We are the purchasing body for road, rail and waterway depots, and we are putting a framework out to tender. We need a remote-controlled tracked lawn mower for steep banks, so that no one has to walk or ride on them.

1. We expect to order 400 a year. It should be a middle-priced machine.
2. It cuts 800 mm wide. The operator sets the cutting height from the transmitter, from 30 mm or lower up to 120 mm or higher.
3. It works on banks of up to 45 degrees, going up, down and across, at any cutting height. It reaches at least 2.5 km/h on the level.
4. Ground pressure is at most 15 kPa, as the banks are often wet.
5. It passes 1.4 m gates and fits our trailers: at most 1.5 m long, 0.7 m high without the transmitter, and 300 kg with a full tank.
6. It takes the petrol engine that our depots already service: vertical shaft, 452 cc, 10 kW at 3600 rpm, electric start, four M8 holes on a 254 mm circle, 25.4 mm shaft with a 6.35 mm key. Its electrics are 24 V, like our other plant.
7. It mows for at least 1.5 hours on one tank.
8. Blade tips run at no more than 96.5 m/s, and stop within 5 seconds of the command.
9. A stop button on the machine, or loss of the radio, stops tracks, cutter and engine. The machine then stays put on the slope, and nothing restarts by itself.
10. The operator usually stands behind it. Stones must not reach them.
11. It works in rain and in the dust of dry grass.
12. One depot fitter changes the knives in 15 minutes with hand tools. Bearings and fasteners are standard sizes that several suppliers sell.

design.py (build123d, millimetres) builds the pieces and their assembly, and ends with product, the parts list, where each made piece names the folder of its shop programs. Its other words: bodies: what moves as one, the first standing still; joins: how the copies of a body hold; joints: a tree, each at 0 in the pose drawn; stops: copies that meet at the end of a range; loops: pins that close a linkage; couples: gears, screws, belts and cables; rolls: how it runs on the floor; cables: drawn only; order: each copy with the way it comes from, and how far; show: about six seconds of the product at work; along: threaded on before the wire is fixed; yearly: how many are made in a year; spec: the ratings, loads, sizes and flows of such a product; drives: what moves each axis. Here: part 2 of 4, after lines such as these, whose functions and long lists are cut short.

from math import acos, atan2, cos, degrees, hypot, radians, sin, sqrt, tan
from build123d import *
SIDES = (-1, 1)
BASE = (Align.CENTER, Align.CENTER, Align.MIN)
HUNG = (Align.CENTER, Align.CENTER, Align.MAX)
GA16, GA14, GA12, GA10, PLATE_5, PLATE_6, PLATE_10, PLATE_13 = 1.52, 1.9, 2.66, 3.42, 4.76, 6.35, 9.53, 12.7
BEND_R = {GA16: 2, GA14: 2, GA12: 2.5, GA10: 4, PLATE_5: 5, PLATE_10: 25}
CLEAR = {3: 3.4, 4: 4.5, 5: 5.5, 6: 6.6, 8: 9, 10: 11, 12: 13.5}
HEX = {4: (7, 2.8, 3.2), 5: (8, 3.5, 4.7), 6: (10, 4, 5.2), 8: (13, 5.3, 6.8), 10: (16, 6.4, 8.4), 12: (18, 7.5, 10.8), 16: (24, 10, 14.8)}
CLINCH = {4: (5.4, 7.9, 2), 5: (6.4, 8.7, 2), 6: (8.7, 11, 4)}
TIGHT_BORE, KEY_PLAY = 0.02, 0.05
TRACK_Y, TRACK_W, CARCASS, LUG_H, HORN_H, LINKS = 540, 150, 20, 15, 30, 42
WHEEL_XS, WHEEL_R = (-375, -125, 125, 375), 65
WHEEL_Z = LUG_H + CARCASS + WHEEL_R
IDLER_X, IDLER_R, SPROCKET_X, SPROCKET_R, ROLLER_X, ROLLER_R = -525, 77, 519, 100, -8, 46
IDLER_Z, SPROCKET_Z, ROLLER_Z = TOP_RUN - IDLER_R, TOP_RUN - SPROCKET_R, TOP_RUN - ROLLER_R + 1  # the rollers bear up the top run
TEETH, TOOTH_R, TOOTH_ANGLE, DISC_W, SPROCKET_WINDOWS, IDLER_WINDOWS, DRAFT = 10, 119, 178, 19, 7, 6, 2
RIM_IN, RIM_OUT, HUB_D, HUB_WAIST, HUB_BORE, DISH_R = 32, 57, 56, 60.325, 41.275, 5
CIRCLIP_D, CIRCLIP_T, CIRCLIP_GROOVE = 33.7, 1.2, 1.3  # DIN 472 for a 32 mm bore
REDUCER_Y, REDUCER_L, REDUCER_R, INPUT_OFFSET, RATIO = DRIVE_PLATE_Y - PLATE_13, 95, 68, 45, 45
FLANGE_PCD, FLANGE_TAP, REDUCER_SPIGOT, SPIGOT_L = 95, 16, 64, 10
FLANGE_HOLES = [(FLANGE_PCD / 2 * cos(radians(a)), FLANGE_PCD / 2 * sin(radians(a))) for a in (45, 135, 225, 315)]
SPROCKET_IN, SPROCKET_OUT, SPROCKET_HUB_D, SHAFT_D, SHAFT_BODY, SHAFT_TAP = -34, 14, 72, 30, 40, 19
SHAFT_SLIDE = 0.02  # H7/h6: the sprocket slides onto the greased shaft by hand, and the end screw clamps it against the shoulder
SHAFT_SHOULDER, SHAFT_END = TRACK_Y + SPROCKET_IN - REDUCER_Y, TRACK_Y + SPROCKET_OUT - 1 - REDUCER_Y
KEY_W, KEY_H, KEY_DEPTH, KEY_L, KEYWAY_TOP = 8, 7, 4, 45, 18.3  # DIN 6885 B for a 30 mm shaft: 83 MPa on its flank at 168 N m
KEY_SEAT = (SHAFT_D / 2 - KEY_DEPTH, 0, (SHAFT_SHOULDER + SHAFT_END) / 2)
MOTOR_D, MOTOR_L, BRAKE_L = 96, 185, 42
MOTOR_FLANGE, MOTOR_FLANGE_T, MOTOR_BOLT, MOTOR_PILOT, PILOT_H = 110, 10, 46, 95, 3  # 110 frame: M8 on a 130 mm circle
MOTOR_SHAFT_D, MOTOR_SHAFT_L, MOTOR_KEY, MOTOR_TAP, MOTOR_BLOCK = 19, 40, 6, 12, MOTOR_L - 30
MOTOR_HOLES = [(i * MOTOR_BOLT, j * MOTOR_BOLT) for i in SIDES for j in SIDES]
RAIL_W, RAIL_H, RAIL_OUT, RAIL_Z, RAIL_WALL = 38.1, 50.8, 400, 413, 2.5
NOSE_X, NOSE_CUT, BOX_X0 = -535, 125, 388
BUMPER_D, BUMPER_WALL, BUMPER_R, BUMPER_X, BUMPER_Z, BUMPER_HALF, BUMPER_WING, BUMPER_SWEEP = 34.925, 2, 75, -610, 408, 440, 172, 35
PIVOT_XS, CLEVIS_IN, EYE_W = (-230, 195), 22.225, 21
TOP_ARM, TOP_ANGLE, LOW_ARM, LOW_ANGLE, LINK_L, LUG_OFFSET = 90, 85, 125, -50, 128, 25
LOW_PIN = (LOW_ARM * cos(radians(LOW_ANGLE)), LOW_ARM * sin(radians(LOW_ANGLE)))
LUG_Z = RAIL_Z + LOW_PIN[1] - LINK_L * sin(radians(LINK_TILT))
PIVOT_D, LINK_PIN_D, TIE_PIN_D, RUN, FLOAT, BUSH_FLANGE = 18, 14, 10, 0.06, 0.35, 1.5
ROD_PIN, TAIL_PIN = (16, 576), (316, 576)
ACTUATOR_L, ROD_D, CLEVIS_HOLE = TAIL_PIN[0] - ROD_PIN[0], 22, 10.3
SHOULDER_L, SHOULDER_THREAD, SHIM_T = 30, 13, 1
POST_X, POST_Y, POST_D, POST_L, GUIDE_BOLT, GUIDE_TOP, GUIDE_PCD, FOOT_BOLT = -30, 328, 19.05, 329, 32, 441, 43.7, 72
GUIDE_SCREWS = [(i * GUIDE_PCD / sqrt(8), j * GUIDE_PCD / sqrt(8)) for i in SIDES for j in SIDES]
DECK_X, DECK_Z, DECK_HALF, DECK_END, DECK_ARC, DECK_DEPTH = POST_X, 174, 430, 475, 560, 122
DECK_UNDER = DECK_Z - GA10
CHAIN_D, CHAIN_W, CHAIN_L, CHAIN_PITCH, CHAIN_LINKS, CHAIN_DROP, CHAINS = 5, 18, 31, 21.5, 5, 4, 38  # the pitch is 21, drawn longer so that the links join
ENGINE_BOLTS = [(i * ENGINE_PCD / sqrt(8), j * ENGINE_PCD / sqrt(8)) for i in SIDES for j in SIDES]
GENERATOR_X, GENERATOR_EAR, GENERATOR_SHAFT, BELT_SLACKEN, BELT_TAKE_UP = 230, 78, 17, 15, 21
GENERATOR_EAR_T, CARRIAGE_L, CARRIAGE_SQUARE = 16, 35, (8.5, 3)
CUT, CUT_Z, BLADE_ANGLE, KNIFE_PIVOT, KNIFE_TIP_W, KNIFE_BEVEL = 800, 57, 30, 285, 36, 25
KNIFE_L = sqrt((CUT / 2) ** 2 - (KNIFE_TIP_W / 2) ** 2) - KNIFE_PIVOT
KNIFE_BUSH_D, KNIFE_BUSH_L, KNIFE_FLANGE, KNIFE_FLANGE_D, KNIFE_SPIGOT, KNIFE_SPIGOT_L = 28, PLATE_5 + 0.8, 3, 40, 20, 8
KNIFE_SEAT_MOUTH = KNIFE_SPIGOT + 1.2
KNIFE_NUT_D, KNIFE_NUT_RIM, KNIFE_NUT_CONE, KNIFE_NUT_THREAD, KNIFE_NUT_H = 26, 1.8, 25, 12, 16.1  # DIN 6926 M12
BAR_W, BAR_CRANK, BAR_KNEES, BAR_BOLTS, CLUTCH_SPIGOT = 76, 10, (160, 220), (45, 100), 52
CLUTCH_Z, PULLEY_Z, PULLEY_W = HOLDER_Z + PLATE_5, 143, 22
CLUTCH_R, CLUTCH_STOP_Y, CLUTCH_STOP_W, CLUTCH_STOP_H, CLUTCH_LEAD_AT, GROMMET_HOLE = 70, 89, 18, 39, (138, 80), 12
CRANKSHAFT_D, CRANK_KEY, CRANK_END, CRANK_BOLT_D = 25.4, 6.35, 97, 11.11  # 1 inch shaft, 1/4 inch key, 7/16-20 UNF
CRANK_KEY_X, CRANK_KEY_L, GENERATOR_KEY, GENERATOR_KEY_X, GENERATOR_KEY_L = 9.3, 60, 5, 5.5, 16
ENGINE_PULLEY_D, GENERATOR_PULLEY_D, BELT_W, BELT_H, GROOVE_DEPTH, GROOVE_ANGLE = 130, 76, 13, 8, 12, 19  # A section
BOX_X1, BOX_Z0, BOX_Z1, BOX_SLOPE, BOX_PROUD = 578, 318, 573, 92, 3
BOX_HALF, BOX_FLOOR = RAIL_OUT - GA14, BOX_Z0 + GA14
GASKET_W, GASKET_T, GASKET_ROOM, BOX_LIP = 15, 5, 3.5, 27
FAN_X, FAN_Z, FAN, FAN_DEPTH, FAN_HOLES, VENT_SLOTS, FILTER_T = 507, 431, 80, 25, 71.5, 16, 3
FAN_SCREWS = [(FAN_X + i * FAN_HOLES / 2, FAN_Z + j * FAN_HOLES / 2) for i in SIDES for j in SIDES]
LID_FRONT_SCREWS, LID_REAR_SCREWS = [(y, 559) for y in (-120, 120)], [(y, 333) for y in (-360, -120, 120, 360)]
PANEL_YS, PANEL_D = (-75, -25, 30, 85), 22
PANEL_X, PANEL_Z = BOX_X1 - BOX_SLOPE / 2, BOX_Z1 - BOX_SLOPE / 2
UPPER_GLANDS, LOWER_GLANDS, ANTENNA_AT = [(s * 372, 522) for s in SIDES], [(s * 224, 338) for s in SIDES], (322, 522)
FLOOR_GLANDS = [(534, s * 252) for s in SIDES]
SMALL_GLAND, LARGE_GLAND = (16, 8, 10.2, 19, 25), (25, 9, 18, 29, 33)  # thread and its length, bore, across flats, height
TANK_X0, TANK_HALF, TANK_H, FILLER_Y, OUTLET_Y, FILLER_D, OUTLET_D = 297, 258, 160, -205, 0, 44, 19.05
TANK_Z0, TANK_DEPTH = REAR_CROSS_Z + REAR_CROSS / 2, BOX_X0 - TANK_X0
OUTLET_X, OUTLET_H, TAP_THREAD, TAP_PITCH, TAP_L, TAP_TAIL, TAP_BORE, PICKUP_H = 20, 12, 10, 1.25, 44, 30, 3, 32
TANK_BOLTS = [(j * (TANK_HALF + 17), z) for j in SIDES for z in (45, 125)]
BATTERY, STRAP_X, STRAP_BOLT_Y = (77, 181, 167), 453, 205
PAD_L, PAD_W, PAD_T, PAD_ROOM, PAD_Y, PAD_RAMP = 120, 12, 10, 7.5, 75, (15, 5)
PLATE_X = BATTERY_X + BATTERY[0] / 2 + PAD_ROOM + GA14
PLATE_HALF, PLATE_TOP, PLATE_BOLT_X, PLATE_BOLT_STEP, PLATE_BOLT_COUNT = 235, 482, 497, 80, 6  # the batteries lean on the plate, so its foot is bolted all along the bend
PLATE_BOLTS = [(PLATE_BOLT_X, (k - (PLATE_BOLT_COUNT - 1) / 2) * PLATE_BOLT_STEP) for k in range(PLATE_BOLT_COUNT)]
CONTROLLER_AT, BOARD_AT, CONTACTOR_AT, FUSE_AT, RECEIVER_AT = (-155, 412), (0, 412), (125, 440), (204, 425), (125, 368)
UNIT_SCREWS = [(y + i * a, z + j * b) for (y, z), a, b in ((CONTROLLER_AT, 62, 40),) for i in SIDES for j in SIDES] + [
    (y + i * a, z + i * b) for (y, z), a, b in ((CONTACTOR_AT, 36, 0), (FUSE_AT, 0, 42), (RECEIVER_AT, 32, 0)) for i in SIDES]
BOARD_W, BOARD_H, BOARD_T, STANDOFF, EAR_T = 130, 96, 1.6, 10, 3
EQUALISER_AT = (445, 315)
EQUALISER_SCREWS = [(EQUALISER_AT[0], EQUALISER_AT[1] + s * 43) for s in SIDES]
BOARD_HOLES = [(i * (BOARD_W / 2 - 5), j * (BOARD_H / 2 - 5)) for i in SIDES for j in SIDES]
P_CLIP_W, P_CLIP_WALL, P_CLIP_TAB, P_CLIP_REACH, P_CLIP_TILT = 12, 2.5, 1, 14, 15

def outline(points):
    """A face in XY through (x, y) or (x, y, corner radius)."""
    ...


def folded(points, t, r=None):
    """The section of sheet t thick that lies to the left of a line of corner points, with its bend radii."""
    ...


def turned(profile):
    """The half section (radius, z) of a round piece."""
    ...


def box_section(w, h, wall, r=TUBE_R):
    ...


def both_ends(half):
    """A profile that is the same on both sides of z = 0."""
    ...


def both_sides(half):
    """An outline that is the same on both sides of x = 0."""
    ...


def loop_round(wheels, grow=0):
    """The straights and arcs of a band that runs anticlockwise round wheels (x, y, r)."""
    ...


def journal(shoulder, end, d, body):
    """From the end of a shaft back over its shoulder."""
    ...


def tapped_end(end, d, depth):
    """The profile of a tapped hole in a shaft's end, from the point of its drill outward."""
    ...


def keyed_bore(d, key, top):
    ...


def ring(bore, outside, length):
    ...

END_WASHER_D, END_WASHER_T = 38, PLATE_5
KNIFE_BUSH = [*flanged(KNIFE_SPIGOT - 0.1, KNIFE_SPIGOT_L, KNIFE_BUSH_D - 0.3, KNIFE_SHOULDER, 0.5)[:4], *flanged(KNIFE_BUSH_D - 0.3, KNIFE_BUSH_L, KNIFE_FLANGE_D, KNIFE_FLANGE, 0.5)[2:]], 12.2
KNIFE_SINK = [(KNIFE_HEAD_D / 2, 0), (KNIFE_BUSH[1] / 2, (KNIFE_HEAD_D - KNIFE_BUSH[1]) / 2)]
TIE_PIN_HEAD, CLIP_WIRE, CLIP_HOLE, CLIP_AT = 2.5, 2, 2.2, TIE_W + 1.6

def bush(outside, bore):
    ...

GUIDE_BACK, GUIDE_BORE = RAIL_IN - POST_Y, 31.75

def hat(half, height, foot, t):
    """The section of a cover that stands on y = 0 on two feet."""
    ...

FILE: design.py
def vee(r, depth):
    """The corners of an A section groove or belt whose top lies at radius r, about z = 0."""
    low = BELT_W / 2 - depth * tan(radians(GROOVE_ANGLE))
    return [(r, -BELT_W / 2), (r - depth, -low), (r - depth, low), (r, BELT_W / 2)]


ENGINE_PULLEY = ENGINE_PULLEY_D, CRANKSHAFT_D, CRANK_KEY + KEY_PLAY, 15.8
GENERATOR_PULLEY = GENERATOR_PULLEY_D, GENERATOR_SHAFT, GENERATOR_KEY + KEY_PLAY, 10.8


def pulley(d, bore, key, top):
    r, half = d / 2, PULLEY_W / 2
    with BuildPart() as wheel:
        revolve(turned([(0, -half), (r - 0.5, -half), (r, 0.5 - half), *vee(r, GROOVE_DEPTH), (r, half - 0.5), (r - 0.5, half), (0, half)]))
        extrude(keyed_bore(bore, key, top), PULLEY_W, both=True, mode=Mode.SUBTRACT)
    return wheel.part


def make_engine_pulley():
    return pulley(*ENGINE_PULLEY)


def make_generator_pulley():
    return pulley(*GENERATOR_PULLEY)


def make_crankshaft_washer():
    return ring(CRANK_BOLT_D + 0.4, END_WASHER_D, PLATE_6)


def rotor_holes():
    with BuildSketch() as holes:
        Circle(CLUTCH_SPIGOT / 2 + 0.15)
        with Locations(*[(s * x, 0) for s in SIDES for x in BAR_BOLTS]):
            Circle(CLEAR[10] / 2)
    return holes.sketch


def make_blade_holder():
    half = BAR_W / 2 + PLATE_5 + BEND_R[PLATE_5]
    with BuildPart() as holder:
        extrude(Plane.YZ * folded([(half, -22), (half, PLATE_5), (-half, PLATE_5), (-half, -22)], PLATE_5), BAR_BOLTS[1] + 22, both=True)
        extrude(rotor_holes(), PLATE_5, mode=Mode.SUBTRACT)
    return holder.part


def make_blade_bar():
    end, (a, b) = KNIFE_PIVOT + 28, BAR_KNEES
    with BuildPart() as bar:
        extrude(Plane.XZ * folded([(-end, -BAR_CRANK), (-b, -BAR_CRANK), (-a, 0), (a, 0), (b, -BAR_CRANK), (end, -BAR_CRANK)], PLATE_10), BAR_W / 2, both=True)
        with BuildSketch():
            RectangleRounded(2 * end, BAR_W, 28)
            add(rotor_holes(), mode=Mode.SUBTRACT)
            with GridLocations(2 * KNIFE_PIVOT, 0, 2, 1):
                Circle(KNIFE_SPIGOT / 2, mode=Mode.SUBTRACT)
        extrude(amount=40, both=True, mode=Mode.INTERSECT)
        with Locations(*[(s * KNIFE_PIVOT, 0, -BAR_CRANK) for s in SIDES]):
            Cone(KNIFE_SEAT_MOUTH / 2, 0, KNIFE_SEAT_MOUTH / 2, align=BASE, mode=Mode.SUBTRACT)
    return bar.part


KNIFE_HEEL = 28
KNIFE_EDGE = [(32, -KNIFE_HEEL), (KNIFE_L, -KNIFE_TIP_W / 2)]


def knife_blank():
    with BuildPart() as blank:
        with BuildSketch():
            add(outline([*KNIFE_EDGE, *[(x, -y) for x, y in KNIFE_EDGE[::-1]], (-KNIFE_HEEL, KNIFE_HEEL, 26), (-KNIFE_HEEL, -KNIFE_HEEL, 26)]))
            Circle(KNIFE_BUSH_D / 2, mode=Mode.SUBTRACT)
        extrude(amount=PLATE_5)
    return blank.part


def make_knife():
    heel, tip = (Vector(*p) for p in KNIFE_EDGE)
    run = (PLATE_5 + 1) / tan(radians(KNIFE_BEVEL))
    with BuildPart() as knife:
        add(knife_blank())
        edge = Plane(heel, x_dir=Vector(0, 0, 1).cross(tip - heel), z_dir=tip - heel)
        extrude(edge * outline([(0, 0), (run, PLATE_5 + 1), (0, PLATE_5 + 1)]), 2 * KNIFE_L, both=True, mode=Mode.SUBTRACT)
    return knife.part


def make_knife_bush():  # its spigot takes the knife's pull into the bar, and the screw's head lies flush in its flange
    with BuildPart() as piece:
        add(bush(*KNIFE_BUSH))
        revolve(turned([(0, 0), *KNIFE_SINK, (0, KNIFE_SINK[1][1])]), mode=Mode.SUBTRACT)
    return piece.part


# ---------------------------------------------------------------- box and tank; x and z as in the mower

def make_box_side():
    x1, z1 = BOX_X1 + BOX_PROUD, BOX_Z1 + BOX_PROUD
    with BuildPart() as side:
        with BuildSketch():
            add(outline([(BOX_X0, BOX_Z0 - BOX_PROUD, 2), (x1, BOX_Z0 - BOX_PROUD, 2), (x1, z1 - BOX_SLOPE - 1, 4), (x1 - BOX_SLOPE - 1, z1, 4), (BOX_X0, z1, 4)]))
            with Locations(*FAN_SCREWS):
                Circle(CLEAR[4] / 2, mode=Mode.SUBTRACT)
            with Locations((FAN_X, FAN_Z)):
                Circle(1.5, mode=Mode.SUBTRACT)
                with PolarLocations(0, VENT_SLOTS):
                    add(Face(Wire(loop_round([(14.5, 0, 1.4), (30.5, 0, 4)]))), mode=Mode.SUBTRACT)
        extrude(amount=GA14)
    return side.part


def make_box_tray():
    rear = BOX_X1 - GA14
    with BuildPart() as tray:
        extrude(Plane.XZ * folded([(BOX_X0, BOX_Z1 - 5), (BOX_X0, BOX_Z0), (rear, BOX_Z0), (rear, BOX_Z0 + BOX_LIP)], GA14), BOX_HALF, both=True)
        with BuildSketch(Plane.YZ.offset(BOX_X0)):
            with Locations(*UPPER_GLANDS):
                Circle(SMALL_GLAND[0] / 2 + 0.15)
            with Locations(*LOWER_GLANDS):
                Circle(LARGE_GLAND[0] / 2 + 0.15)
            with Locations(ANTENNA_AT):
                Circle(PANEL_D / 2 + 0.15)
            with Locations(*LID_FRONT_SCREWS):
                Circle(CLINCH[5][0] / 2)
            with Locations(*[(y, TANK_Z0 + z) for y, z in TANK_BOLTS]):
                Circle(CLINCH[6][0] / 2)
        extrude(amount=GA14, mode=Mode.SUBTRACT)
        with BuildSketch(Plane.YZ.offset(rear)):
            with Locations(*LID_REAR_SCREWS):
                Circle(CLINCH[5][0] / 2)
        extrude(amount=-GA14, mode=Mode.SUBTRACT)
        with BuildSketch(Plane.XY.offset(BOX_Z0)):
            with Locations(*FLOOR_GLANDS):
                Circle(LARGE_GLAND[0] / 2 + 0.15)
            with Locations(*EQUALISER_SCREWS):
                Circle(CLINCH[4][0] / 2)
            with Locations(*PLATE_BOLTS, *[(STRAP_X, s * STRAP_BOLT_Y) for s in SIDES]):
                Circle(CLEAR[6] / 2)
        extrude(amount=GA14, mode=Mode.SUBTRACT)
    return tray.part


def on_panel(y, depth=0):
    """A place on the lid's slope, Z pointing out."""
    return Location(Plane((PANEL_X, y, PANEL_Z), x_dir=(0, 1, 0), z_dir=(1, 0, 1))) * Pos(0, 0, -depth)


def make_box_lid():
    front = BOX_X0 - GA14
    with BuildPart() as lid:
        extrude(Plane.XZ * folded([(BOX_X1, BOX_Z0 + 4), (BOX_X1, BOX_Z1 - BOX_SLOPE), (BOX_X1 - BOX_SLOPE, BOX_Z1), (front, BOX_Z1), (front, BOX_Z1 - 24)], GA14), BOX_HALF - 1, both=True)
        with Locations(*[(front, y, z) for y, z in LID_FRONT_SCREWS], *[(BOX_X1, y, z) for y, z in LID_REAR_SCREWS]):
            Cylinder(CLEAR[5] / 2, 10, rotation=(0, 90, 0), mode=Mode.SUBTRACT)
        with Locations(*[on_panel(y) for y in PANEL_YS]):  # IEC 60947-5-1 holes
            Cylinder(PANEL_D / 2 + 0.15, 10, mode=Mode.SUBTRACT)
    return lid.part


def under_lid(inset):
    """A line inside the lid's back, slope and top, from the tray's lip to its front wall."""
    x, z, knee = BOX_X1 - inset, BOX_Z1 - inset, inset * tan(radians(22.5))
    return [(x, BOX_Z0 + BOX_LIP), (x, BOX_Z1 - BOX_SLOPE - knee), (BOX_X1 - BOX_SLOPE - knee, z), (BOX_X0 + GA14, z)]


def make_lid_ledge():  # carries the gasket under each edge of the lid
    with BuildPart() as ledge:
        extrude(Plane.XZ * folded(under_lid(GA14 + GASKET_ROOM), GA14), GASKET_W / 2, both=True)
    return ledge.part


def make_tank_front():
    with BuildPart() as front:
        extrude(Plane.XZ * folded([(TANK_DEPTH - GA16, TANK_H), (0, TANK_H), (0, GA16)], GA16), TANK_HALF, both=True)
        with Locations((TANK_DEPTH / 2, FILLER_Y, TANK_H)):
            Cylinder(FILLER_D / 2 - 3, 10, mode=Mode.SUBTRACT)
    return front.part


def make_tank_back():
    ear = TANK_BOLTS[-1][0] + 11
    with BuildPart() as back:
        extrude(Plane.XZ * folded([(0, 0), (TANK_DEPTH, 0), (TANK_DEPTH, TANK_H)], GA16), TANK_HALF, both=True)
        with BuildSketch(Plane.YZ.offset(TANK_DEPTH)):
            with Locations((0, sum(z for _, z in TANK_BOLTS) / len(TANK_BOLTS))):
                RectangleRounded(2 * ear, 106, 8)
            with Locations(*TANK_BOLTS):
                Circle(CLEAR[6] / 2, mode=Mode.SUBTRACT)
        extrude(amount=-GA16)
        with Locations((OUTLET_X, OUTLET_Y, 0)):
            Cylinder(TAP_THREAD / 2 + 1, 10, mode=Mode.SUBTRACT)
    return back.part


def make_tank_end():
    t, r = GA16, BEND_R[GA16]
    with BuildPart() as end:
        extrude(outline([(t, t), (TANK_DEPTH - t, t, r), (TANK_DEPTH - t, TANK_H - t), (t, TANK_H - t, r)]), t)
    return end.part


FILLER_H, FILLER_BORE, FILLER_THREAD = 24, 31.75, 40
FILLER = [(FILLER_THREAD / 2 - 1.2, FILLER_H), (FILLER_THREAD / 2, FILLER_H - 1.2), (FILLER_THREAD / 2, 8), (FILLER_D / 2, 8), (FILLER_D / 2, 0)]


def make_filler_neck():
    return bush(FILLER, FILLER_BORE)


def make_tank_outlet():  # takes a fuel tap with an M10 x 1.25 thread
    return ring(TAP_THREAD, OUTLET_D, OUTLET_H)


def make_battery_strap():
    with BuildPart() as strap:
        extrude(Plane.YZ * hat(BATTERY[1] + PAD_ROOM + GA14, BATTERY[2] + PAD_ROOM + GA14, 27, GA14), 15, both=True)
        with GridLocations(0, 2 * STRAP_BOLT_Y, 1, 2):
            Cylinder(CLINCH[6][0] / 2, 10, mode=Mode.SUBTRACT)
    return strap.part


PAD = both_sides([(PAD_L / 2, 0), (PAD_L / 2, PAD_T - PAD_RAMP[1]), (PAD_L / 2 - PAD_RAMP[0], PAD_T)])


def make_battery_pad():  # foam, squeezed by a quarter, which takes up the batteries' tolerance; its ramps lead them in
    with BuildPart() as pad:
        extrude(outline(PAD), PAD_W)
    return pad.part


def make_electronics_plate():
    with BuildPart() as plate:
        extrude(Plane.XZ * folded([(PLATE_X - GA14, PLATE_TOP), (PLATE_X - GA14, BOX_FLOOR), (PLATE_X + 30, BOX_FLOOR)], GA14), PLATE_HALF, both=True)
        with BuildSketch(Plane.YZ.offset(PLATE_X)):
            with Locations(*UNIT_SCREWS):
                Circle(CLINCH[4][0] / 2)
            with Locations(*[(BOARD_AT[0] + y, BOARD_AT[1] + z) for y, z in BOARD_HOLES]):
                Circle(2.1)
        extrude(amount=-GA14, mode=Mode.SUBTRACT)
        with Locations(*[(x, y, BOX_FLOOR) for x, y in PLATE_BOLTS]):
            Cylinder(CLINCH[6][0] / 2, 10, mode=Mode.SUBTRACT)
    return plate.part


def make_main_board():
    with BuildPart() as board:
        with BuildSketch():
            Rectangle(BOARD_W, BOARD_H)
            with Locations(*BOARD_HOLES):
                Circle(1.6, mode=Mode.SUBTRACT)
        extrude(amount=BOARD_T)
    return board.part


# ---------------------------------------------------------------- standard parts

def hexagon(across, height):
    r, corner = across / 2, across / sqrt(3) + 0.01
    edge = min((corner - r) * 0.8, height / 4)
    with BuildPart() as head:
        with BuildSketch():
            RegularPolygon(r, 6, major_radius=False)
        extrude(amount=height)
        revolve(turned([(0, 0), (r - 0.05, 0), (corner, edge), (corner, height - edge), (r - 0.05, height), (0, height)]), mode=Mode.INTERSECT)
    return head.part


def shank(d, length):
    return turned([(0, 0), (d / 2, 0), (d / 2, 0.5 - length), (d / 2 - 0.5, -length), (0, -length)])


def make_hex_bolt(d, length, head=None):
    with BuildPart() as bolt:
        add(hexagon(*(head or HEX[d][:2])))
        revolve(shank(d, length))
    return bolt.part


def make_shoulder_bolt():
    with BuildPart() as bolt:
        add(hexagon(*HEX[10][:2]))
        Cylinder(4.99, SHOULDER_L, align=HUNG)
        revolve(shank(8, SHOULDER_L + SHOULDER_THREAD))
    return bolt.part


def make_socket_screw(d, length, head_d, head_h, key, crown):
    with BuildPart() as screw:
        revolve(turned([(0, 0), (head_d / 2, 0), (head_d / 2, head_h, crown), (0, head_h)]))
        revolve(shank(d, length))
        with BuildSketch(Plane.XY.offset(head_h)):
            RegularPolygon(key / 2, 6, major_radius=False)
        extrude(amount=-0.55 * head_h, mode=Mode.SUBTRACT)
    return screw.part


def make_countersunk_screw(d, length, head_d, key):
    with BuildPart() as screw:
        revolve(turned([(0, 0), (head_d / 2, 0), (d / 2, (d - head_d) / 2), (0, (d - head_d) / 2)]))
        revolve(shank(d, length))
        with BuildSketch():
            RegularPolygon(key / 2, 6, major_radius=False)
        extrude(amount=-0.55 * key, mode=Mode.SUBTRACT)
    return screw.part


def make_carriage_bolt():
    across, deep = CARRIAGE_SQUARE
    with BuildPart() as bolt:
        revolve(turned([(0, 0), (9, 0), (9, 4.8, 4.4), (0, 4.8)]))
        Box(across, across, deep, align=HUNG)
        revolve(shank(8, CARRIAGE_L))
    return bolt.part


def make_pan_screw(d, length, head_d, head_h):
    with BuildPart() as screw:
        revolve(turned([(0, 0), (head_d / 2, 0), (head_d / 2, head_h, head_h / 2), (0, head_h)]))
        revolve(shank(d, length))
        with BuildSketch(Plane.XY.offset(head_h)):
            Rectangle(d, d / 4)
            Rectangle(d / 4, d)
        extrude(amount=-0.55 * head_h, mode=Mode.SUBTRACT)
    return screw.part


def make_nut(d, collar=0):
    across, _, height = HEX[d]
    with BuildPart() as nut:
        add(hexagon(across, height))
        if collar:
            with Locations((0, 0, height)):
                Cone(0.47 * across, 0.4 * across, collar, align=BASE)
        Cylinder(d / 2, 4 * height, mode=Mode.SUBTRACT)
    return nut.part


def make_knife_nut():  # its flange spans the spigot's seat and bears on the bar, so the screw clamps the bush
    across, r = HEX[12][0], KNIFE_NUT_D / 2
    with BuildPart() as nut:
        add(hexagon(across, KNIFE_NUT_THREAD))
        revolve(turned([(0, 0), (r, 0), (r, KNIFE_NUT_RIM), (0, KNIFE_NUT_RIM + r * tan(radians(KNIFE_NUT_CONE)))]))
        with Locations((0, 0, KNIFE_NUT_THREAD)):
            Cone(0.47 * across, 0.4 * across, KNIFE_NUT_H - KNIFE_NUT_THREAD, align=BASE)
        Hole(12 / 2)
    return nut.part


def make_clinch_nut(d):
    hole, body, height = CLINCH[d]
    with BuildPart() as nut:
        revolve(turned([(d / 2, -0.9), (hole / 2, -0.9), (hole / 2, 0), (body / 2, 0), (body / 2, height), (d / 2, height)]))
    return nut.part


def make_bearing(size):
    bore, outside, width = size
    race = bore + 0.32 * (outside - bore)
    edge, half = 0.6, width / 2
    rings = ([(race / 2, half), (bore / 2 + edge, half), (bore / 2, half - edge)], [(race / 2 + 0.3, half), (outside / 2 - edge, half), (outside / 2, half - edge)])
    return [solid_of([(r, z + half) for r, z in both_ends(profile)]) for profile in rings]


def make_key(w, h, length):
    with BuildPart() as key:
        with BuildSketch(Plane.YZ):
            SlotOverall(length, w, rotation=90)
        extrude(amount=h)
    return key.part


def make_drive_key():
    with BuildPart() as key:
        Box(KEY_H, KEY_W, KEY_L, align=(Align.MIN, Align.CENTER, Align.CENTER))
    return key.part


def make_r_clip():
    hug = (TIE_PIN_D - RUN + CLIP_WIRE) / 2
    with BuildPart() as clip:
        with BuildLine() as path:
            FilletPolyline((-10, 0), (25, 0), (25, 8), (16, 8), (7.5, 2.6), (3, hug), (-3, hug), (-7, 2.8), (-12, 6), radius=3)
        with BuildSketch(Plane.YZ.offset(-10)):
            Circle(CLIP_WIRE / 2)
        sweep(path=path.line)
    return clip.part


def make_circlip():
    with BuildPart() as clip:
        add(ring(27.3, CIRCLIP_D, CIRCLIP_T))
        Box(CIRCLIP_D, 8, 3 * CIRCLIP_T, align=(Align.MIN, Align.CENTER, Align.CENTER), mode=Mode.SUBTRACT)
    return clip.part


def solid_of(profile):
    with BuildPart() as piece:
        revolve(turned(profile))
    return piece.part


def make_tube_plug():
    r, stem = BUMPER_D / 2, BUMPER_D / 2 - BUMPER_WALL
    ribs = [p for z in (-3, -7, -11) for p in ((stem, z), (stem + 0.4, z), (stem, z - 2))]
    return solid_of([(0, 3), (r, 3, 2), (r, 0), (stem, 0), *ribs, (stem - 0.5, -14), (r - 5, -14), (r - 5, 0), (0, 0)])


def make_gland(d, length, bore, across, height):  # its rubber seal is left out
    with BuildPart() as gland:
        add(hexagon(across, 3.5))
        r = across / 2 + 1.1
        revolve(turned([(0, -length), (d / 2, -length), (d / 2, 0), (d / 2 - 0.4, 0), (d / 2 - 0.4, 5.5), (r, 5.5), (r, height - 6), (r - 3, height), (0, height)]))
        Cylinder(bore / 2, 3 * height, mode=Mode.SUBTRACT)
    return gland.part

def make_grommet():
    r = GROMMET_HOLE / 2
    return solid_of([(2.5, 2), (r + 2, 2, 1), (r + 2, 0), (r, 0), (r, -GA10), (r + 1, -GA10), (r - 0.5, -GA10 - 3), (2.5, -GA10 - 3)])


def p_clip_eye(d):
    """The middle of a P-clip's loop, from its screw hole on z = 0. What it holds runs along Y."""
    return Pos(-d / 2 - P_CLIP_REACH, 0, d / 2 + P_CLIP_WALL)


def make_p_clip(d):
    eye = p_clip_eye(d)
    with BuildPart() as clip:
        with BuildSketch():
            Rectangle(-eye.position.X, P_CLIP_W, align=(Align.MAX, Align.CENTER))
            Circle(P_CLIP_W / 2)
            Circle(CLEAR[5] / 2, mode=Mode.SUBTRACT)
        extrude(amount=P_CLIP_TAB)
        with Locations(eye * Rot(90, 0, 0)):
            Cylinder(d / 2 + P_CLIP_WALL, P_CLIP_W)
            Cylinder(d / 2, P_CLIP_W, mode=Mode.SUBTRACT)
    return clip.part


def make_stone_chain():  # hangs from z = 0 with its back on x = 0; drawn in one piece, of square wire
    with BuildPart() as chain:
        for k in range(CHAIN_LINKS):
            with BuildSketch(Plane.YZ.offset(CHAIN_W / 2) if k % 2 else Plane.XZ):
                with Locations((0 if k % 2 else CHAIN_W / 2, -CHAIN_L / 2 - k * CHAIN_PITCH)):
                    SlotOverall(CHAIN_L, CHAIN_W, rotation=90)
                    SlotOverall(CHAIN_L - 2 * CHAIN_D, CHAIN_W - 2 * CHAIN_D, rotation=90, mode=Mode.SUBTRACT)
            extrude(amount=CHAIN_D / 2, both=True)
    return chain.part


def make_lid_gasket():  # drawn at its free thickness
    with BuildPart() as gasket:
        extrude(Plane.XZ * folded(under_lid(GA14 + GASKET_ROOM - GASKET_T), GASKET_T, BEND_R[GA14] + GA14), GASKET_W / 2, both=True)
    return gasket.part


def make_guide_bushing():
    with BuildPart() as bushing:
        revolve(turned([(POST_D / 2 + 0.02, 8), (27.8, 8, 1), (27.8, 0), (GUIDE_BORE / 2, 0), (GUIDE_BORE / 2, -34), (POST_D / 2 + 0.02, -34)]))
        with Locations(*[(x, y, 8) for x, y in GUIDE_SCREWS]):
            CounterBoreHole(CLEAR[5] / 2, 4.75, 5, 8)
    return bushing.part


# ---------------------------------------------------------------- bought units

TRACK_WHEELS = [(WHEEL_XS[0], WHEEL_Z, WHEEL_R), (WHEEL_XS[-1], WHEEL_Z, WHEEL_R), (SPROCKET_X, SPROCKET_Z, SPROCKET_R), (IDLER_X, IDLER_Z, IDLER_R)]
CORD = 3.5  # the steel cords lie this far from the inner face: 65 mm a link, on the sprocket and round the wheels


def block(base, top, height, sipes=()):
    with BuildPart() as lump:
        loft([outline(base), Pos(0, 0, height) * outline(top)], ruled=True)
        for y in sipes:
            with Locations((0, y, height)):
                Box(60, 2, 3, mode=Mode.SUBTRACT)
    return lump.part


def make_track():
    cords = loop_round(TRACK_WHEELS, CORD)
    length = sum(e.length for e in cords)
    first = SPROCKET_R + CORD
    start = cords[4].position_at(0)
    mesh = sum(e.length for e in cords[:4]) + first * (radians(TOOTH_ANGLE - 180) - atan2(start.Y - SPROCKET_Z, start.X - SPROCKET_X))

    def at(link):
        """On the inner face, X along the track, Y across it and Z outward."""
        s = (mesh + link * length / LINKS) % length
        for edge in cords:
            if s <= edge.length:
                way = edge.tangent_at(s / edge.length)
                return Location(Plane(edge.position_at(s / edge.length), x_dir=way, z_dir=(way.Y, -way.X, 0))) * Pos(0, 0, -CORD)
            s -= edge.length

    half, sunk = TRACK_W / 2, 3
    section = outline(both_sides([(RIM_OUT + 1, 0), (half, 6), (half, CARCASS)]))
    lug = block([(-13, half - 0.5), (-13, 50), (-23, 38), (-21, 13), (19, 13), (19, 38), (13, 50), (13, half - 0.5)],
                [(-6, half - 5), (-6, 47), (-14, 35), (-13, 18), (11, 18), (11, 35), (6, 47), (6, half - 5)], LUG_H + sunk, (26, 52, 58, 64))
    horn = block([(-6, 14), (6, 14), (6, 24), (-6, 24)], [(-13, 11.5), (13, 11.5), (13, 29), (-13, 29)], HORN_H + sunk)
    with BuildPart() as track:
        sweep(Plane(cords[1].position_at(0), x_dir=(0, 0, 1), z_dir=(1, 0, 0)).location * Pos(0, -CORD) * section, Wire(loop_round(TRACK_WHEELS)), is_frenet=False)
        treads = [at(k + offset) * Rot(0, 0, turn) * Pos(0, 0, CARCASS - sunk) * lug for k in range(LINKS) for offset, turn in ((0.5, 0), (0, 180))]
        horns = [at(k + 0.5) * Rot(0, 0, turn) * Pos(0, 0, -HORN_H) * horn for k in range(LINKS) for turn in (0, 180)]
        add(treads + horns)
        with Locations(*[at(k) * Pos(0, 0, CARCASS / 2) for k in range(LINKS)]):
            Box(38, DISC_W + 3, 2 * CARCASS, mode=Mode.SUBTRACT)
    return track.part


GEAR_Z, GEAR_W, GEAR_R, PINION_R, INPUT_R, OUTPUT_L = -34, 28, 36, 8.5, 15, 78


def make_reducer_housing():  # about the output axis Z, from its mounting face
    case = lambda grow: Face(Wire(loop_round([(0, 0, REDUCER_R), (-INPUT_OFFSET, 0, REDUCER_R - 8)], grow)))
    with BuildPart() as housing:
        extrude(case(-5), REDUCER_L - MOTOR_TAP, dir=(0, 0, -1))
        extrude(Pos(0, 0, GEAR_Z) * case(0), 6, both=True)  # where its halves meet
        with BuildSketch(Plane.XY.offset(-REDUCER_L)):
            with Locations((-INPUT_OFFSET, 0)):
                RectangleRounded(MOTOR_FLANGE, MOTOR_FLANGE, 8)
                with Locations(*MOTOR_HOLES):
                    Circle(4, mode=Mode.SUBTRACT)
        extrude(amount=MOTOR_TAP)
        Cylinder(REDUCER_SPIGOT / 2, SPIGOT_L, align=BASE)
        with Locations(*FLANGE_HOLES):
            Cylinder(4, FLANGE_TAP, align=HUNG, mode=Mode.SUBTRACT)
        with Locations((0, 0, SPIGOT_L)):
            Cylinder(SHAFT_BODY / 2 + 0.05, SPIGOT_L + OUTPUT_L + 0.2, align=HUNG, mode=Mode.SUBTRACT)
        with Locations((0, 0, GEAR_Z)):
            Cylinder(GEAR_R + 1, GEAR_W + 0.4, mode=Mode.SUBTRACT)
        with Locations((-INPUT_OFFSET, 0, GEAR_Z)):
            Cylinder(INPUT_R + 0.05, GEAR_W + 0.4, mode=Mode.SUBTRACT)
            Cylinder(INPUT_R + 0.05, REDUCER_L + GEAR_Z - 12, align=HUNG, mode=Mode.SUBTRACT)
            Cylinder(INPUT_R - 0.95, REDUCER_L, align=HUNG, mode=Mode.SUBTRACT)
        with Locations((-INPUT_OFFSET, 0, -REDUCER_L)):
            Cylinder(MOTOR_PILOT / 2 + 0.02, PILOT_H + 0.5, align=BASE, mode=Mode.SUBTRACT)
    return housing.part


def make_reducer_output():
    r, near, far = SHAFT_BODY / 2, GEAR_Z + GEAR_W / 2, GEAR_Z - GEAR_W / 2
    with BuildPart() as shaft:
        revolve(turned([*tapped_end(SHAFT_END, 8, SHAFT_TAP), *journal(SHAFT_SHOULDER, SHAFT_END, SHAFT_D - SHAFT_SLIDE, SHAFT_BODY),
                        (r, near), (GEAR_R, near), (GEAR_R, far), (r, far), (r, -OUTPUT_L), (0, -OUTPUT_L)]))
        with Locations(KEY_SEAT):
            add(make_drive_key(), mode=Mode.SUBTRACT)
    return shaft.part


def make_reducer_input():  # from the motor's face
    top, middle = -PILOT_H - 2, -REDUCER_L - GEAR_Z
    near, far = middle + GEAR_W / 2 + 0.5, middle - GEAR_W / 2
    with BuildPart() as pinion:
        revolve(turned([(0, top), (INPUT_R - 1, top), (INPUT_R - 1, -12.2), (INPUT_R, -12.2), (INPUT_R, near), (PINION_R, near), (PINION_R, far), (0, far)]))
        extrude(Plane.XY.offset(top) * keyed_bore(MOTOR_SHAFT_D, MOTOR_KEY, 12.3), PILOT_H + 1 - MOTOR_SHAFT_L, mode=Mode.SUBTRACT)
    return pinion.part


def make_motor_stator():  # with its brake on the tail and a terminal box at the rear
    with BuildPart() as stator:
        with BuildSketch():
            RectangleRounded(MOTOR_FLANGE, MOTOR_FLANGE, 8)
            with Locations(*MOTOR_HOLES):
                Circle(CLEAR[8] / 2, mode=Mode.SUBTRACT)
        extrude(amount=MOTOR_FLANGE_T)
        Cylinder(MOTOR_PILOT / 2, PILOT_H, align=HUNG)
        r, bore = MOTOR_D / 2, MOTOR_SHAFT_D / 2 + 0.05
        revolve(turned([(0, 0), (r, 0), (r, MOTOR_L, 3), (38, MOTOR_L), (38, MOTOR_L + BRAKE_L, 4), (0, MOTOR_L + BRAKE_L)]))
        with Locations((r + 6, 0, MOTOR_BLOCK)):
            Box(32, 44, 44)
        revolve(turned([(0, -PILOT_H), (bore, -PILOT_H), (bore, 20), (32.5, 20), (32.5, MOTOR_L - 20), (bore, MOTOR_L - 20), (bore, MOTOR_L + 20), (0, MOTOR_L + 20)]), mode=Mode.SUBTRACT)
    return stator.part


def make_motor_rotor():
    r = MOTOR_SHAFT_D / 2
    with BuildPart() as rotor:
        revolve(turned([(0, -MOTOR_SHAFT_L), (r, -MOTOR_SHAFT_L), (r, 20.2), (32, 20.2), (32, MOTOR_L - 20.2), (r, MOTOR_L - 20.2), (r, MOTOR_L + 18), (0, MOTOR_L + 18)]))
        with Locations((r, 0, -22)):
            Box(5, MOTOR_KEY, 28)
    return rotor.part


TUBE_X0, TUBE_X1 = -218, -120
ROD_BORE, ROD_BORE_X1 = ROD_D + 0.1, -80  # the rod draws back through the tube into the head


def make_actuator_head():
    """Gear case, switch box and crosswise motor, about the tail pin."""
    with BuildPart() as head:
        with BuildSketch(Plane.XZ):
            with Locations((-53, 5)):
                RectangleRounded(64, 56, 3)
        extrude(amount=21, both=True)
        with Locations((-18, 0, 0)):
            Box(6, 38, 42)
        with BuildSketch(Plane.XZ):
            add(outline([(-16, -10), (10, -10, 9.9), (10, 10, 9.9), (-16, 10)]))
            Circle(5.05, mode=Mode.SUBTRACT)
        extrude(amount=EYE_W / 2, both=True)
        with BuildSketch(Plane.YZ.offset(TUBE_X1)):
            Circle(20)
            with Locations((0, 28)):
                RectangleRounded(30, 24, 2)
        extrude(amount=36)
        with Locations(Location(Plane((-56, 21, -8), z_dir=(0, 1, 0)))):
            add(solid_of([(0, 0), (27, 0), (27, 12), (29, 12), (29, 105, 4), (10, 105), (10, 108), (0, 108)]))
        with Locations(*[(x, -21, z) for x, z in ((-76, 18), (-55, 22), (-30, 25))], *[(x, -15, 33) for x in (-112, -98)]):
            Cylinder(3, 3, rotation=(90, 0, 0), mode=Mode.SUBTRACT)
        with Locations(*[(-56 + i * 20, 129, -8) for i in SIDES]):  # the motor's tie screws
            Cylinder(2.5, 8, rotation=(90, 0, 0), mode=Mode.SUBTRACT)
        with Locations((-53, -21, 12)):  # the seam of the gear case's cover
            Box(64, 1.6, 1, mode=Mode.SUBTRACT)
        with BuildSketch(Plane.YZ.offset(TUBE_X1)):
            Circle(ROD_BORE / 2)
        extrude(amount=ROD_BORE_X1 - TUBE_X1, mode=Mode.SUBTRACT)
    return head.part


def make_actuator_tube():
    with BuildSketch() as section:
        Circle(19)
        with Locations((0, 16)):
            RectangleRounded(28, 26, 3)
    with BuildPart() as tube:
        extrude(Plane.YZ.offset(TUBE_X0) * section.sketch, 3)  # end cap
        extrude(Plane.YZ.offset(TUBE_X0 + 4) * section.sketch, TUBE_X1 - TUBE_X0 - 4)
        with Locations(Location(Plane.YZ.offset(TUBE_X0 - 2))):
            Cylinder(ROD_D / 2 + 3, 2, align=BASE)  # the rod's wiper
            with Locations((0, 0, 2)):
                Cylinder(18, 4, align=BASE)
            Cylinder(ROD_BORE / 2, TUBE_X1 - TUBE_X0 + 2, align=BASE, mode=Mode.SUBTRACT)
    return tube.part


def make_actuator_rod():
    with BuildPart() as rod:
        with BuildSketch(Plane.YZ.offset(-11)):
            Circle(ROD_D / 2)
        extrude(amount=ACTUATOR_L + ROD_BORE_X1 - 30)
        Box(40, ROD_D + 2, 30, mode=Mode.SUBTRACT)
        with BuildSketch(Plane.XZ):
            add(outline([(-10, -9, 8.9), (20, -9), (20, 9), (-10, 9, 8.9)]))
            Circle(5.05, mode=Mode.SUBTRACT)
        extrude(amount=EYE_W / 2, both=True)
    return rod.part


# The engine stands about its crankshaft, on z = 0
SHROUD_Z, SHROUD_TOP, SCREEN_R, SCREEN_H, OIL_CAP_Z = 205, 304, 86, 28, 254
OIL_AT, STARTER_AT, SERVO_AT, FILTER_AT = (118, -114), (-45, 140), (70, -142), (70, -177, 150)


def rounded_box(x0, x1, y0, y1, z0, z1, r, edge=0):
    with BuildPart() as lump:
        extrude(Pos(0, 0, z0) * outline([(x0, y0, r), (x1, y0, r), (x1, y1, r), (x0, y1, r)]), z1 - z0)
        if edge:
            fillet(lump.edges().group_by(Axis.Z)[-1] + lump.edges().group_by(Axis.Z)[0], edge)
    return lump.part


def make_engine_block():
    with BuildPart() as engine:
        add(rounded_box(-112, 112, -108, 108, 0, 46, 42))  # sump
        add(rounded_box(-116, 116, -112, 112, 46, 58, 44))
        add(rounded_box(-106, 106, -100, 100, 58, SHROUD_Z, 56))  # crankcase
        with Locations(*[(-57, s * 112, 14) for s in SIDES]):  # drain bosses
            Box(46, 24, 22)
        with Locations((-175, 0, 128)):
            Box(150, 88, 88)
        with Locations(*[(x, 0, 128) for x in range(-232, -110, 12)]):  # cylinder fins
            Box(4, 124, 124)
        add(rounded_box(-256, -238, -58, 58, 68, 188, 6))
        with BuildSketch(Plane.YZ.offset(-256)):  # valve cover
            with Locations((0, 128)):
                RectangleRounded(104, 108, 16)
        extrude(amount=-30, taper=12)
        with Locations(*[(-258, i * 48, 128 + j * 50) for i in SIDES for j in SIDES]):
            Cylinder(6, 14, rotation=(0, 90, 0))
        with Locations((-215, -105, 135)):  # carburettor and its bowl
            Cylinder(19, 130, rotation=(90, 0, 0))
        with Locations((-215, -142, 92)):
            Cylinder(23, 84, align=BASE)
        with Locations((-215, 56, 128)):  # exhaust port
            Cylinder(16, 40, rotation=(90, 0, 0))
        with Locations((*OIL_AT, 58)):  # filler tube
            Cylinder(12, OIL_CAP_Z - 58, align=BASE)
        with Locations((OIL_AT[0] - 14, OIL_AT[1] + 18, 58)):
            Cylinder(26, 22, align=BASE)
        with Locations((60, -112, 160)):  # governor plate and throttle servo
            Box(70, 34, 6)
        with Locations((*SERVO_AT, 112)):
            Cylinder(21, 51, align=BASE)
        with Locations((STARTER_AT[0], 100, SHROUD_Z - 10)):
            Box(60, 90, 20)
        Cylinder(32, 3, align=HUNG)  # register
        Cylinder(17.55, 2 * SHROUD_Z - 20, mode=Mode.SUBTRACT)
        with Locations((0, 0, 60)):
            Cylinder(60, 100, align=BASE, mode=Mode.SUBTRACT)
        with Locations(*ENGINE_BOLTS):
            Cylinder(4, 24, align=BASE, mode=Mode.SUBTRACT)
    return engine.part


def make_engine_shroud():
    rows = [(SHROUD_Z, -266, 0), (235, -263, 0), (265, -250, 3), (288, -226, 11), (300, -198, 22), (SHROUD_TOP, -170, 34)]
    plan = lambda nose, less: outline([(nose, less - 82, 36), (-10, less - 138, 150), (124 - less, less - 112, 88 - less), (124 - less, 112 - less, 88 - less), (-10, 138 - less, 150), (nose, 82 - less, 36)])
    with BuildPart() as ribs:  # two run up the nose
        loft([Pos(-3, 0, z + 3) * plan(nose, less) for z, nose, less in rows])
        with BuildSketch():
            with Locations(*[(-190, s * 36) for s in SIDES]):
                Rectangle(180, 7)
        extrude(amount=SHROUD_TOP + 5, mode=Mode.INTERSECT)
    with BuildPart() as shroud:
        loft([Pos(0, 0, z) * plan(nose, less) for z, nose, less in rows])
        add(ribs.part)
        add(rounded_box(-178, -112, -44, 44, SHROUD_TOP - 12, SHROUD_TOP + 2, 10))
        top = SHROUD_TOP + SCREEN_H
        revolve(turned([(0, SHROUD_TOP - 10), (SCREEN_R + 9, SHROUD_TOP - 10), (SCREEN_R + 8, SHROUD_TOP + 5), (SCREEN_R, SHROUD_TOP + 6), (SCREEN_R, top, 3), (0, top)]))
        with Locations((0, 0, SHROUD_TOP + 9)):
            with PolarLocations(SCREEN_R, 60):
                Box(8, 4.5, 14, align=BASE, mode=Mode.SUBTRACT)
        with BuildSketch(Plane.XY.offset(top)):
            for r in range(78, 20, -12):
                Circle(r)
                Circle(r - 7, mode=Mode.SUBTRACT)
            with PolarLocations(0, 6, angular_range=180):
                Rectangle(2 * SCREEN_R, 4, mode=Mode.SUBTRACT)
        extrude(amount=-6, mode=Mode.SUBTRACT)
    return shroud.part


def make_air_filter():
    rows = [(176, -248, 3), (196, -250, 0), (232, -248, 1), (256, -222, 3), (272, -180, 9), (279, -150, 20)]
    with BuildPart() as case:
        loft([Pos(0, 0, z) * outline([(x, less - 218, 22), (-46 - less, less - 218, 22), (-46 - less, -132 - less, 22), (x, -132 - less, 22)]) for z, x, less in rows])
        add(rounded_box(-253, -43, -221, -130, 204, 210, 24))
        with Locations((-222, -175, 230)):
            Cylinder(15, 34, align=BASE)
        with Locations((-222, -175, 264)):
            Box(8, 32, 12, align=BASE)
    return case.part


def make_muffler():
    x0, x1, y0, y1, z0, z1, wire = -282, -128, 76, 205, 45, 200, 3
    with BuildPart() as muffler:
        add(rounded_box(x0 + 14, x1 - 14, y0, y1 - 16, z0 + 12, z1 - 10, 20, 12))
        add(rounded_box(x0 + 1, x1 - 1, y0 + 20, y1 - 1, 120, 124, 22))
        for z in range(z0, z1, 30):
            with BuildSketch(Plane.XY.offset(z)):
                with Locations(((x0 + x1) / 2, (y0 + y1) / 2)):
                    add(box_section(x1 - x0, y1 - y0, wire, 14))
            extrude(amount=wire)
        with Locations(*[(x, y1 - 2, z0 + 1) for x in range(x0 + 20, x1, 38)], *[(x, y, z0 + 1) for x in (x0 + 2, x1 - 2) for y in (y0 + 30, y0 + 70, y0 + 105)]):
            Box(wire, wire, 151, align=BASE)
    return muffler.part


def make_oil_cap():
    with BuildPart() as cap:
        revolve(turned([(0, 0), (16, 0), (23, 8), (23, 24, 3), (0, 24)]))
        with PolarLocations(25, 10):
            Cylinder(4, 60, mode=Mode.SUBTRACT)
    return cap.part


def make_fuel_filter():
    return solid_of(both_ends([(0, 30), (3.5, 30), (3.5, 17), (14, 15, 3)]))


def make_starter():
    return solid_of([(0, 0), (34, 0), (34, -120, 5), (0, -120)])


def make_crankshaft():
    shoulder, end, r = PULLEY_Z + PULLEY_W - DECK_Z, CRANK_END - DECK_Z, CRANKSHAFT_D / 2 - 0.01
    with BuildPart() as shaft:
        revolve(turned([(0, end + 34), (CRANK_BOLT_D / 2, end + 34), (CRANK_BOLT_D / 2, end), (r, end), (r, shoulder), (17.5, shoulder), (17.5, 60.2), (56, 60.2), (56, 159.8), (17.5, 159.8), (17.5, 190), (0, 190)]))
        with Locations((CRANK_KEY_X, 0, (shoulder + end) / 2)):
            add(make_key(CRANK_KEY, CRANK_KEY, CRANK_KEY_L), mode=Mode.SUBTRACT)
    return shaft.part


# The clutch-brake is one closed unit. The hub turns with the crankshaft, and carries the drum and the field on bearings between its shoulders.
# The field's coil draws the drum onto the hub
CLUTCH_HUB_Z, CLUTCH_TOP = CRANK_END - 1 - CLUTCH_Z, PULLEY_Z - CLUTCH_Z
CLUTCH_SLEEVE, CLUTCH_COLLAR, CLUTCH_SEAT, CLUTCH_FACE, CLUTCH_TAP, CLUTCH_TAB_Z = 17.5, 22, (13, 40), 29, 18, 49


def make_clutch_hub():
    (low, high), top = CLUTCH_SEAT, CLUTCH_TOP
    with BuildPart() as hub:
        revolve(turned([(0, CLUTCH_HUB_Z), (CLUTCH_COLLAR, CLUTCH_HUB_Z), (CLUTCH_COLLAR, low), (CLUTCH_SLEEVE, low), (CLUTCH_SLEEVE, high), (39, high), (39, CLUTCH_FACE),
                        (63, CLUTCH_FACE), (63, high + 3), (CLUTCH_SLEEVE, high + 3), (CLUTCH_SLEEVE, top - 2), (CLUTCH_COLLAR, top - 2), (CLUTCH_COLLAR, top), (0, top)]))
        extrude(keyed_bore(*ENGINE_PULLEY[1:]), top, mode=Mode.SUBTRACT)
    return hub.part


def make_clutch_drum():
    (low, high), end, r = CLUTCH_SEAT, -PLATE_5 - PLATE_10, CLUTCH_COLLAR + 0.5
    with BuildPart() as drum:
        revolve(turned([(r, end), (CLUTCH_SPIGOT / 2, end), (CLUTCH_SPIGOT / 2, 0), (56, 0), (56, 22), (63, 22), (63, CLUTCH_FACE), (38, CLUTCH_FACE), (38, high),
                        (CLUTCH_SLEEVE, high), (CLUTCH_SLEEVE, low), (r, low)]))
        with GridLocations(2 * BAR_BOLTS[0], 0, 2, 1):
            Cylinder(5, CLUTCH_TAP, align=BASE, mode=Mode.SUBTRACT)
    return drum.part


def make_clutch_field():
    low, top, r = CLUTCH_SEAT[1] + 3.2, CLUTCH_TOP - 2.2, CLUTCH_SLEEVE + 0.05
    with BuildPart() as field:
        revolve(turned([(r, low), (65, low), (65, 21.6), (57, 21.6), (57, 18), (CLUTCH_R, 18, 2), (CLUTCH_R, top, 2), (r, top)]))
        with BuildSketch(Plane.XY.offset(CLUTCH_TAB_Z)):
            add(outline(both_sides([(20, CLUTCH_R - 10), (12, CLUTCH_STOP_Y + 11, 4)])))
            with Locations((0, CLUTCH_STOP_Y + 5)):
                Rectangle(PLATE_5 + 1, CLUTCH_STOP_W + 14, mode=Mode.SUBTRACT)
        extrude(amount=4)
    return field.part


GENERATOR_H = 150


def make_generator_stator():
    with BuildPart() as stator:
        revolve(turned([(0, 0), (58, 0), (58, 40), (60, 40), (60, 90), (58, 90), (58, GENERATOR_H, 10), (0, GENERATOR_H)]))
        with BuildSketch():
            SlotCenterToCenter(2 * GENERATOR_EAR, 26, rotation=90)
            with GridLocations(0, 2 * GENERATOR_EAR, 1, 2):
                Circle(CLEAR[8] / 2, mode=Mode.SUBTRACT)
        extrude(amount=GENERATOR_EAR_T)
        with Locations((0, 0, 112)):
            with PolarLocations(58, 18):
                Box(10, 8, 26, mode=Mode.SUBTRACT)
        with Locations((0, -30, GENERATOR_H)):
            Box(44, 24, 14, align=BASE)
        revolve(turned([(0, 0), (12.55, 0), (12.55, 30), (44.5, 30), (44.5, 100), (12.55, 100), (12.55, 135), (0, 135)]), mode=Mode.SUBTRACT)
    return stator.part


GENERATOR_KEY_Z = PULLEY_Z + PULLEY_W / 2 + 0.5


def make_generator_rotor():
    shoulder, end, r = PULLEY_Z + PULLEY_W - DECK_Z, PULLEY_Z + 1 - DECK_Z, GENERATOR_SHAFT / 2 - 0.01
    with BuildPart() as rotor:
        revolve(turned([(0, end + 17), (4, end + 17), (4, end), (r, end), (r, shoulder), (12.5, shoulder), (12.5, 30.2), (44, 30.2), (44, 99.8), (12.5, 99.8), (12.5, 133), (0, 133)]))
        with Locations((GENERATOR_KEY_X, 0, GENERATOR_KEY_Z - DECK_Z)):
            add(make_key(GENERATOR_KEY, GENERATOR_KEY, GENERATOR_KEY_L), mode=Mode.SUBTRACT)
    return rotor.part


def make_belt():
    path = loop_round([(0, 0, ENGINE_PULLEY_D / 2), (GENERATOR_X, 0, GENERATOR_PULLEY_D / 2)])
    start, way = path[1].position_at(0), path[1].tangent_at(0)
    with BuildPart() as belt:
        sweep(Plane(start, x_dir=(way.Y, -way.X, 0), z_dir=way).location * outline(vee(0, BELT_H)), Wire(path))
    return belt.part


def make_battery():
    w, length, h = BATTERY
    with BuildPart() as battery:
        add(rounded_box(-w / 2, w / 2, -length / 2, length / 2, 0, h, 3))
        with Locations(*[(-20, s * 72, h) for s in SIDES]):
            Box(14, 14, 8, align=BASE)
    return battery.part


def eared_unit(w, h, depth, ears):
    """An electric unit that stands on z = 0 with screw ears at the places given."""
    with BuildPart() as unit:
        add(rounded_box(-w / 2, w / 2, -h / 2, h / 2, 0, depth, 3))
        with BuildSketch():
            with Locations(*ears):
                RectangleRounded(20, 20, 4)
                Circle(CLEAR[4] / 2, mode=Mode.SUBTRACT)
        extrude(amount=EAR_T)
    return unit.part


def ears_of(centre, screws):
    return [(y - centre[0], z - centre[1]) for y, z in screws]


def make_drive_controller():
    with BuildPart() as controller:
        add(eared_unit(108, 120, 46, ears_of(CONTROLLER_AT, UNIT_SCREWS[:4])))
        with BuildSketch(Plane.XY.offset(46)):
            for r in (32, 23, 14):
                Circle(r)
                Circle(r - 5, mode=Mode.SUBTRACT)
            with PolarLocations(0, 2, 45, 180):
                Rectangle(70, 4, mode=Mode.SUBTRACT)
        extrude(amount=-4, mode=Mode.SUBTRACT)
        with GridLocations(56, 130, 2, 2):  # terminal blocks
            Box(30, 12, 24, align=BASE)
    return controller.part


def make_contactor():
    with BuildPart() as contactor:
        add(eared_unit(56, 50, 52, ears_of(CONTACTOR_AT, UNIT_SCREWS[4:6])))
        with Locations((-14, 8, 52), (14, 8, 52)):
            Cylinder(5, 12, align=BASE)
    return contactor.part


def make_fuse_block():
    return eared_unit(60, 68, 30, ears_of(FUSE_AT, UNIT_SCREWS[6:8]))


def make_receiver():
    return eared_unit(48, 30, 15, ears_of(RECEIVER_AT, UNIT_SCREWS[8:]))


def make_equaliser():
    return eared_unit(70, 70, 27, ears_of(EQUALISER_AT, EQUALISER_SCREWS))


THIN_NUT_H, ANTENNA_STUD = 5, 10


def make_panel_unit(head_d, head_h):
    r = PANEL_D / 2
    return solid_of([(0, -42), (r - 1, -42), (r - 1, -14), (r, -14), (r, 0), (14.5, 0), (14.5, 6), (10, 6), (10, head_h - 7), (head_d / 2, head_h - 7), (head_d / 2, head_h, 4), (0, head_h)])


def make_thin_nut(d, across):
    with BuildPart() as nut:
        add(hexagon(across, THIN_NUT_H))
        Cylinder(d / 2, 4 * THIN_NUT_H, mode=Mode.SUBTRACT)
    return nut.part


def make_antenna():
    return solid_of([(0, -ANTENNA_STUD), (PANEL_D / 2, -ANTENNA_STUD), (PANEL_D / 2, 0), (20, 0), (20, 12, 6), (0, 12)])


def make_fan():
    with BuildPart() as fan:
        with BuildSketch():
            RectangleRounded(FAN, FAN, 4)
            Circle(FAN / 2 - 2, mode=Mode.SUBTRACT)
            with GridLocations(FAN_HOLES, FAN_HOLES, 2, 2):
                Circle(CLEAR[4] / 2, mode=Mode.SUBTRACT)
        extrude(amount=FAN_DEPTH)
        with Locations((0, 0, 2)):
            Cylinder(15, FAN_DEPTH - 2, align=BASE)
        with Locations((0, 0, FAN_DEPTH - 1)):
            with PolarLocations(0, 2, 45, 180):
                Box(FAN - 2, 4, 2)
        with Locations((0, 0, 12)):
            with PolarLocations(25, 7):
                Box(22, 18, 1.2, rotation=(40, 0, 0))
    return fan.part


def make_fan_filter():  # its frame; the mesh is left out
    with BuildPart() as frame:
        with BuildSketch():
            RectangleRounded(FAN, FAN, 4)
            Circle(FAN / 2 - 2, mode=Mode.SUBTRACT)
            with GridLocations(FAN_HOLES, FAN_HOLES, 2, 2):
                Circle(CLEAR[4] / 2, mode=Mode.SUBTRACT)
        extrude(amount=FILTER_T)
    return frame.part


def make_fuel_pickup():  # it follows the petrol to the low end of the tank
    return solid_of([(0, 0), (12, 0, 7), (12, PICKUP_H - 10, 7), (2.5, PICKUP_H - 10), (2.5, PICKUP_H), (0, PICKUP_H)])


def make_fuel_cap():
    with BuildPart() as cap:
        revolve(turned([(0, 0), (FILLER_THREAD / 2, 0), (FILLER_THREAD / 2, -12), (29, -12), (29, 9, 3), (0, 9)]))
        with PolarLocations(32, 10):
            Cylinder(5, 40, mode=Mode.SUBTRACT)
    return cap.part


def make_fuel_tap():
    with BuildPart() as tap:
        add(hexagon(17, 5))
        revolve(shank(TAP_THREAD, 10))
        revolve(shank(5, TAP_TAIL))  # for the pickup's hose
        revolve(turned([(0, 0), (8, 0), (8, 26), (5, 26), (5, 32), (6.5, 32), (6.5, 39), (5, 39), (5, TAP_L), (0, TAP_L)]))
        with Locations((0, 7, 16)):  # lever
            Cylinder(6, 12, rotation=(90, 0, 0))
        with Locations((0, 15, 22)):
            Box(5, 6, 26)
        Cylinder(TAP_BORE / 2, 2 * TAP_L, mode=Mode.SUBTRACT)  # it stands open
    return tap.part


def make_drain_cap():
    return solid_of([(0, 0), (8, 0), (8, 16, 2), (0, 16)])


def make_transmitter():
    """It stands on z = 0 and faces -X."""
    with BuildPart() as radio:
        extrude(Plane.YZ.offset(-22) * outline(both_sides([(74, 0, 6), (76, 50, 40), (84, 84, 40), (78, 138, 22), (30, 150, 10), (20, 160, 6)])), 44)
        chamfer(radio.faces().sort_by(Axis.X)[0].edges() + radio.faces().sort_by(Axis.X)[-1].edges(), 3)
        with Locations(*[(-22, s * 42, 98) for s in SIDES]):
            Cylinder(31, 10, rotation=(0, 90, 0))
            Cylinder(24, 14, rotation=(0, 90, 0), mode=Mode.SUBTRACT)
        with Locations(*[(-32, s * 42, 98) for s in SIDES]):  # sticks
            Cylinder(3.5, 40, rotation=(0, 90, 0))
        with Locations(*[(-28, s * y, 128 + k) for s in SIDES for y, k in ((66, 0), (46, 8))]):  # switches
            Cylinder(2.5, 24, rotation=(0, 90, 0))
        with Locations((-22, 0, 30)):  # screen
            Box(4, 76, 36, mode=Mode.SUBTRACT)
        with Locations((8, -76, 52)):  # charging socket
            Cylinder(3.5, 16, rotation=(90, 0, 0), mode=Mode.SUBTRACT)
        extrude(Plane((18, 0, 118), x_dir=(0, 1, 0), z_dir=(2, 0, -1)) * Pos(0, 16) * box_section(80, 46, 4, 10), 4)  # handle
    return radio.part


# ---------------------------------------------------------------- places

def facing(point, way):
    return Location(Plane(point, x_dir=(0, 1, 0) if way[0] else (1, 0, 0), z_dir=way))


def outward(s, x, y, z):
    return facing((x, s * y, z), (0, s, 0))


def inward(s, x, y, z):
    return facing((x, s * y, z), (0, -s, 0))


def standing(s, x, y, z, t):
    """For a flat piece t thick that stands from y outward, with its XY as the mower's XZ."""
    return Pos(x, max(s * y, s * (y + t)), z) * Rot(90, 0, 0)


def cheeks(x, y, z, gap):
    return [Pos(x, y + face, z) * Rot(90, 0, 0) for face in (-gap / 2, gap / 2 + GA10)]


def keyed(s, y):
    """On a sprocket's axis, with the teeth of both sides in step."""
    return outward(s, SPROCKET_X, y, SPROCKET_Z) * Rot(0, 0, (s + 1) * (180 - TOOTH_ANGLE))


def on_plate(y, z, height=0):
    return facing((PLATE_X + height, y, z), (1, 0, 0))


def on_deck(x, y, z=DECK_Z):
    return Pos(DECK_X + x, y, z)


def on_rotor(x, z, end=1):
    return Pos(DECK_X, 0, z) * Rot(0, 0, BLADE_ANGLE + 90 * (1 - end)) * Pos(x, 0, 0)


def on_arc(end, angle=0):
    """The centre of the deck's front (-1) or rear (1) edge, X toward that edge."""
    return on_deck(end * (DECK_END - DECK_ARC), 0, DECK_UNDER) * Rot(0, 0, angle + 90 * (1 - end))


UP, DOWN, FRONT, REAR = [0, 0, 1], [0, 0, -1], [-1, 0, 0], [1, 0, 0]
FLIP = Rot(180, 0, 0)
WHEELS = [(x, s * TRACK_Y, WHEEL_Z) for s in SIDES for x in WHEEL_XS]
IDLERS = [(IDLER_X, s * TRACK_Y, IDLER_Z) for s in SIDES]
ROLLERS = [(ROLLER_X, s * TRACK_Y, ROLLER_Z) for s in SIDES]
PIVOTS = [(s, x) for s in SIDES for x in PIVOT_XS]
LINK_PINS = [(s, x + dx, z) for s, x in PIVOTS for dx, z in ((LOW_PIN[0], RAIL_Z + LOW_PIN[1]), (LUG_OFFSET, LUG_Z))]
CLEVIS_PINS = [(s, *pin) for s in SIDES for pin in (ROD_PIN, TAIL_PIN)]
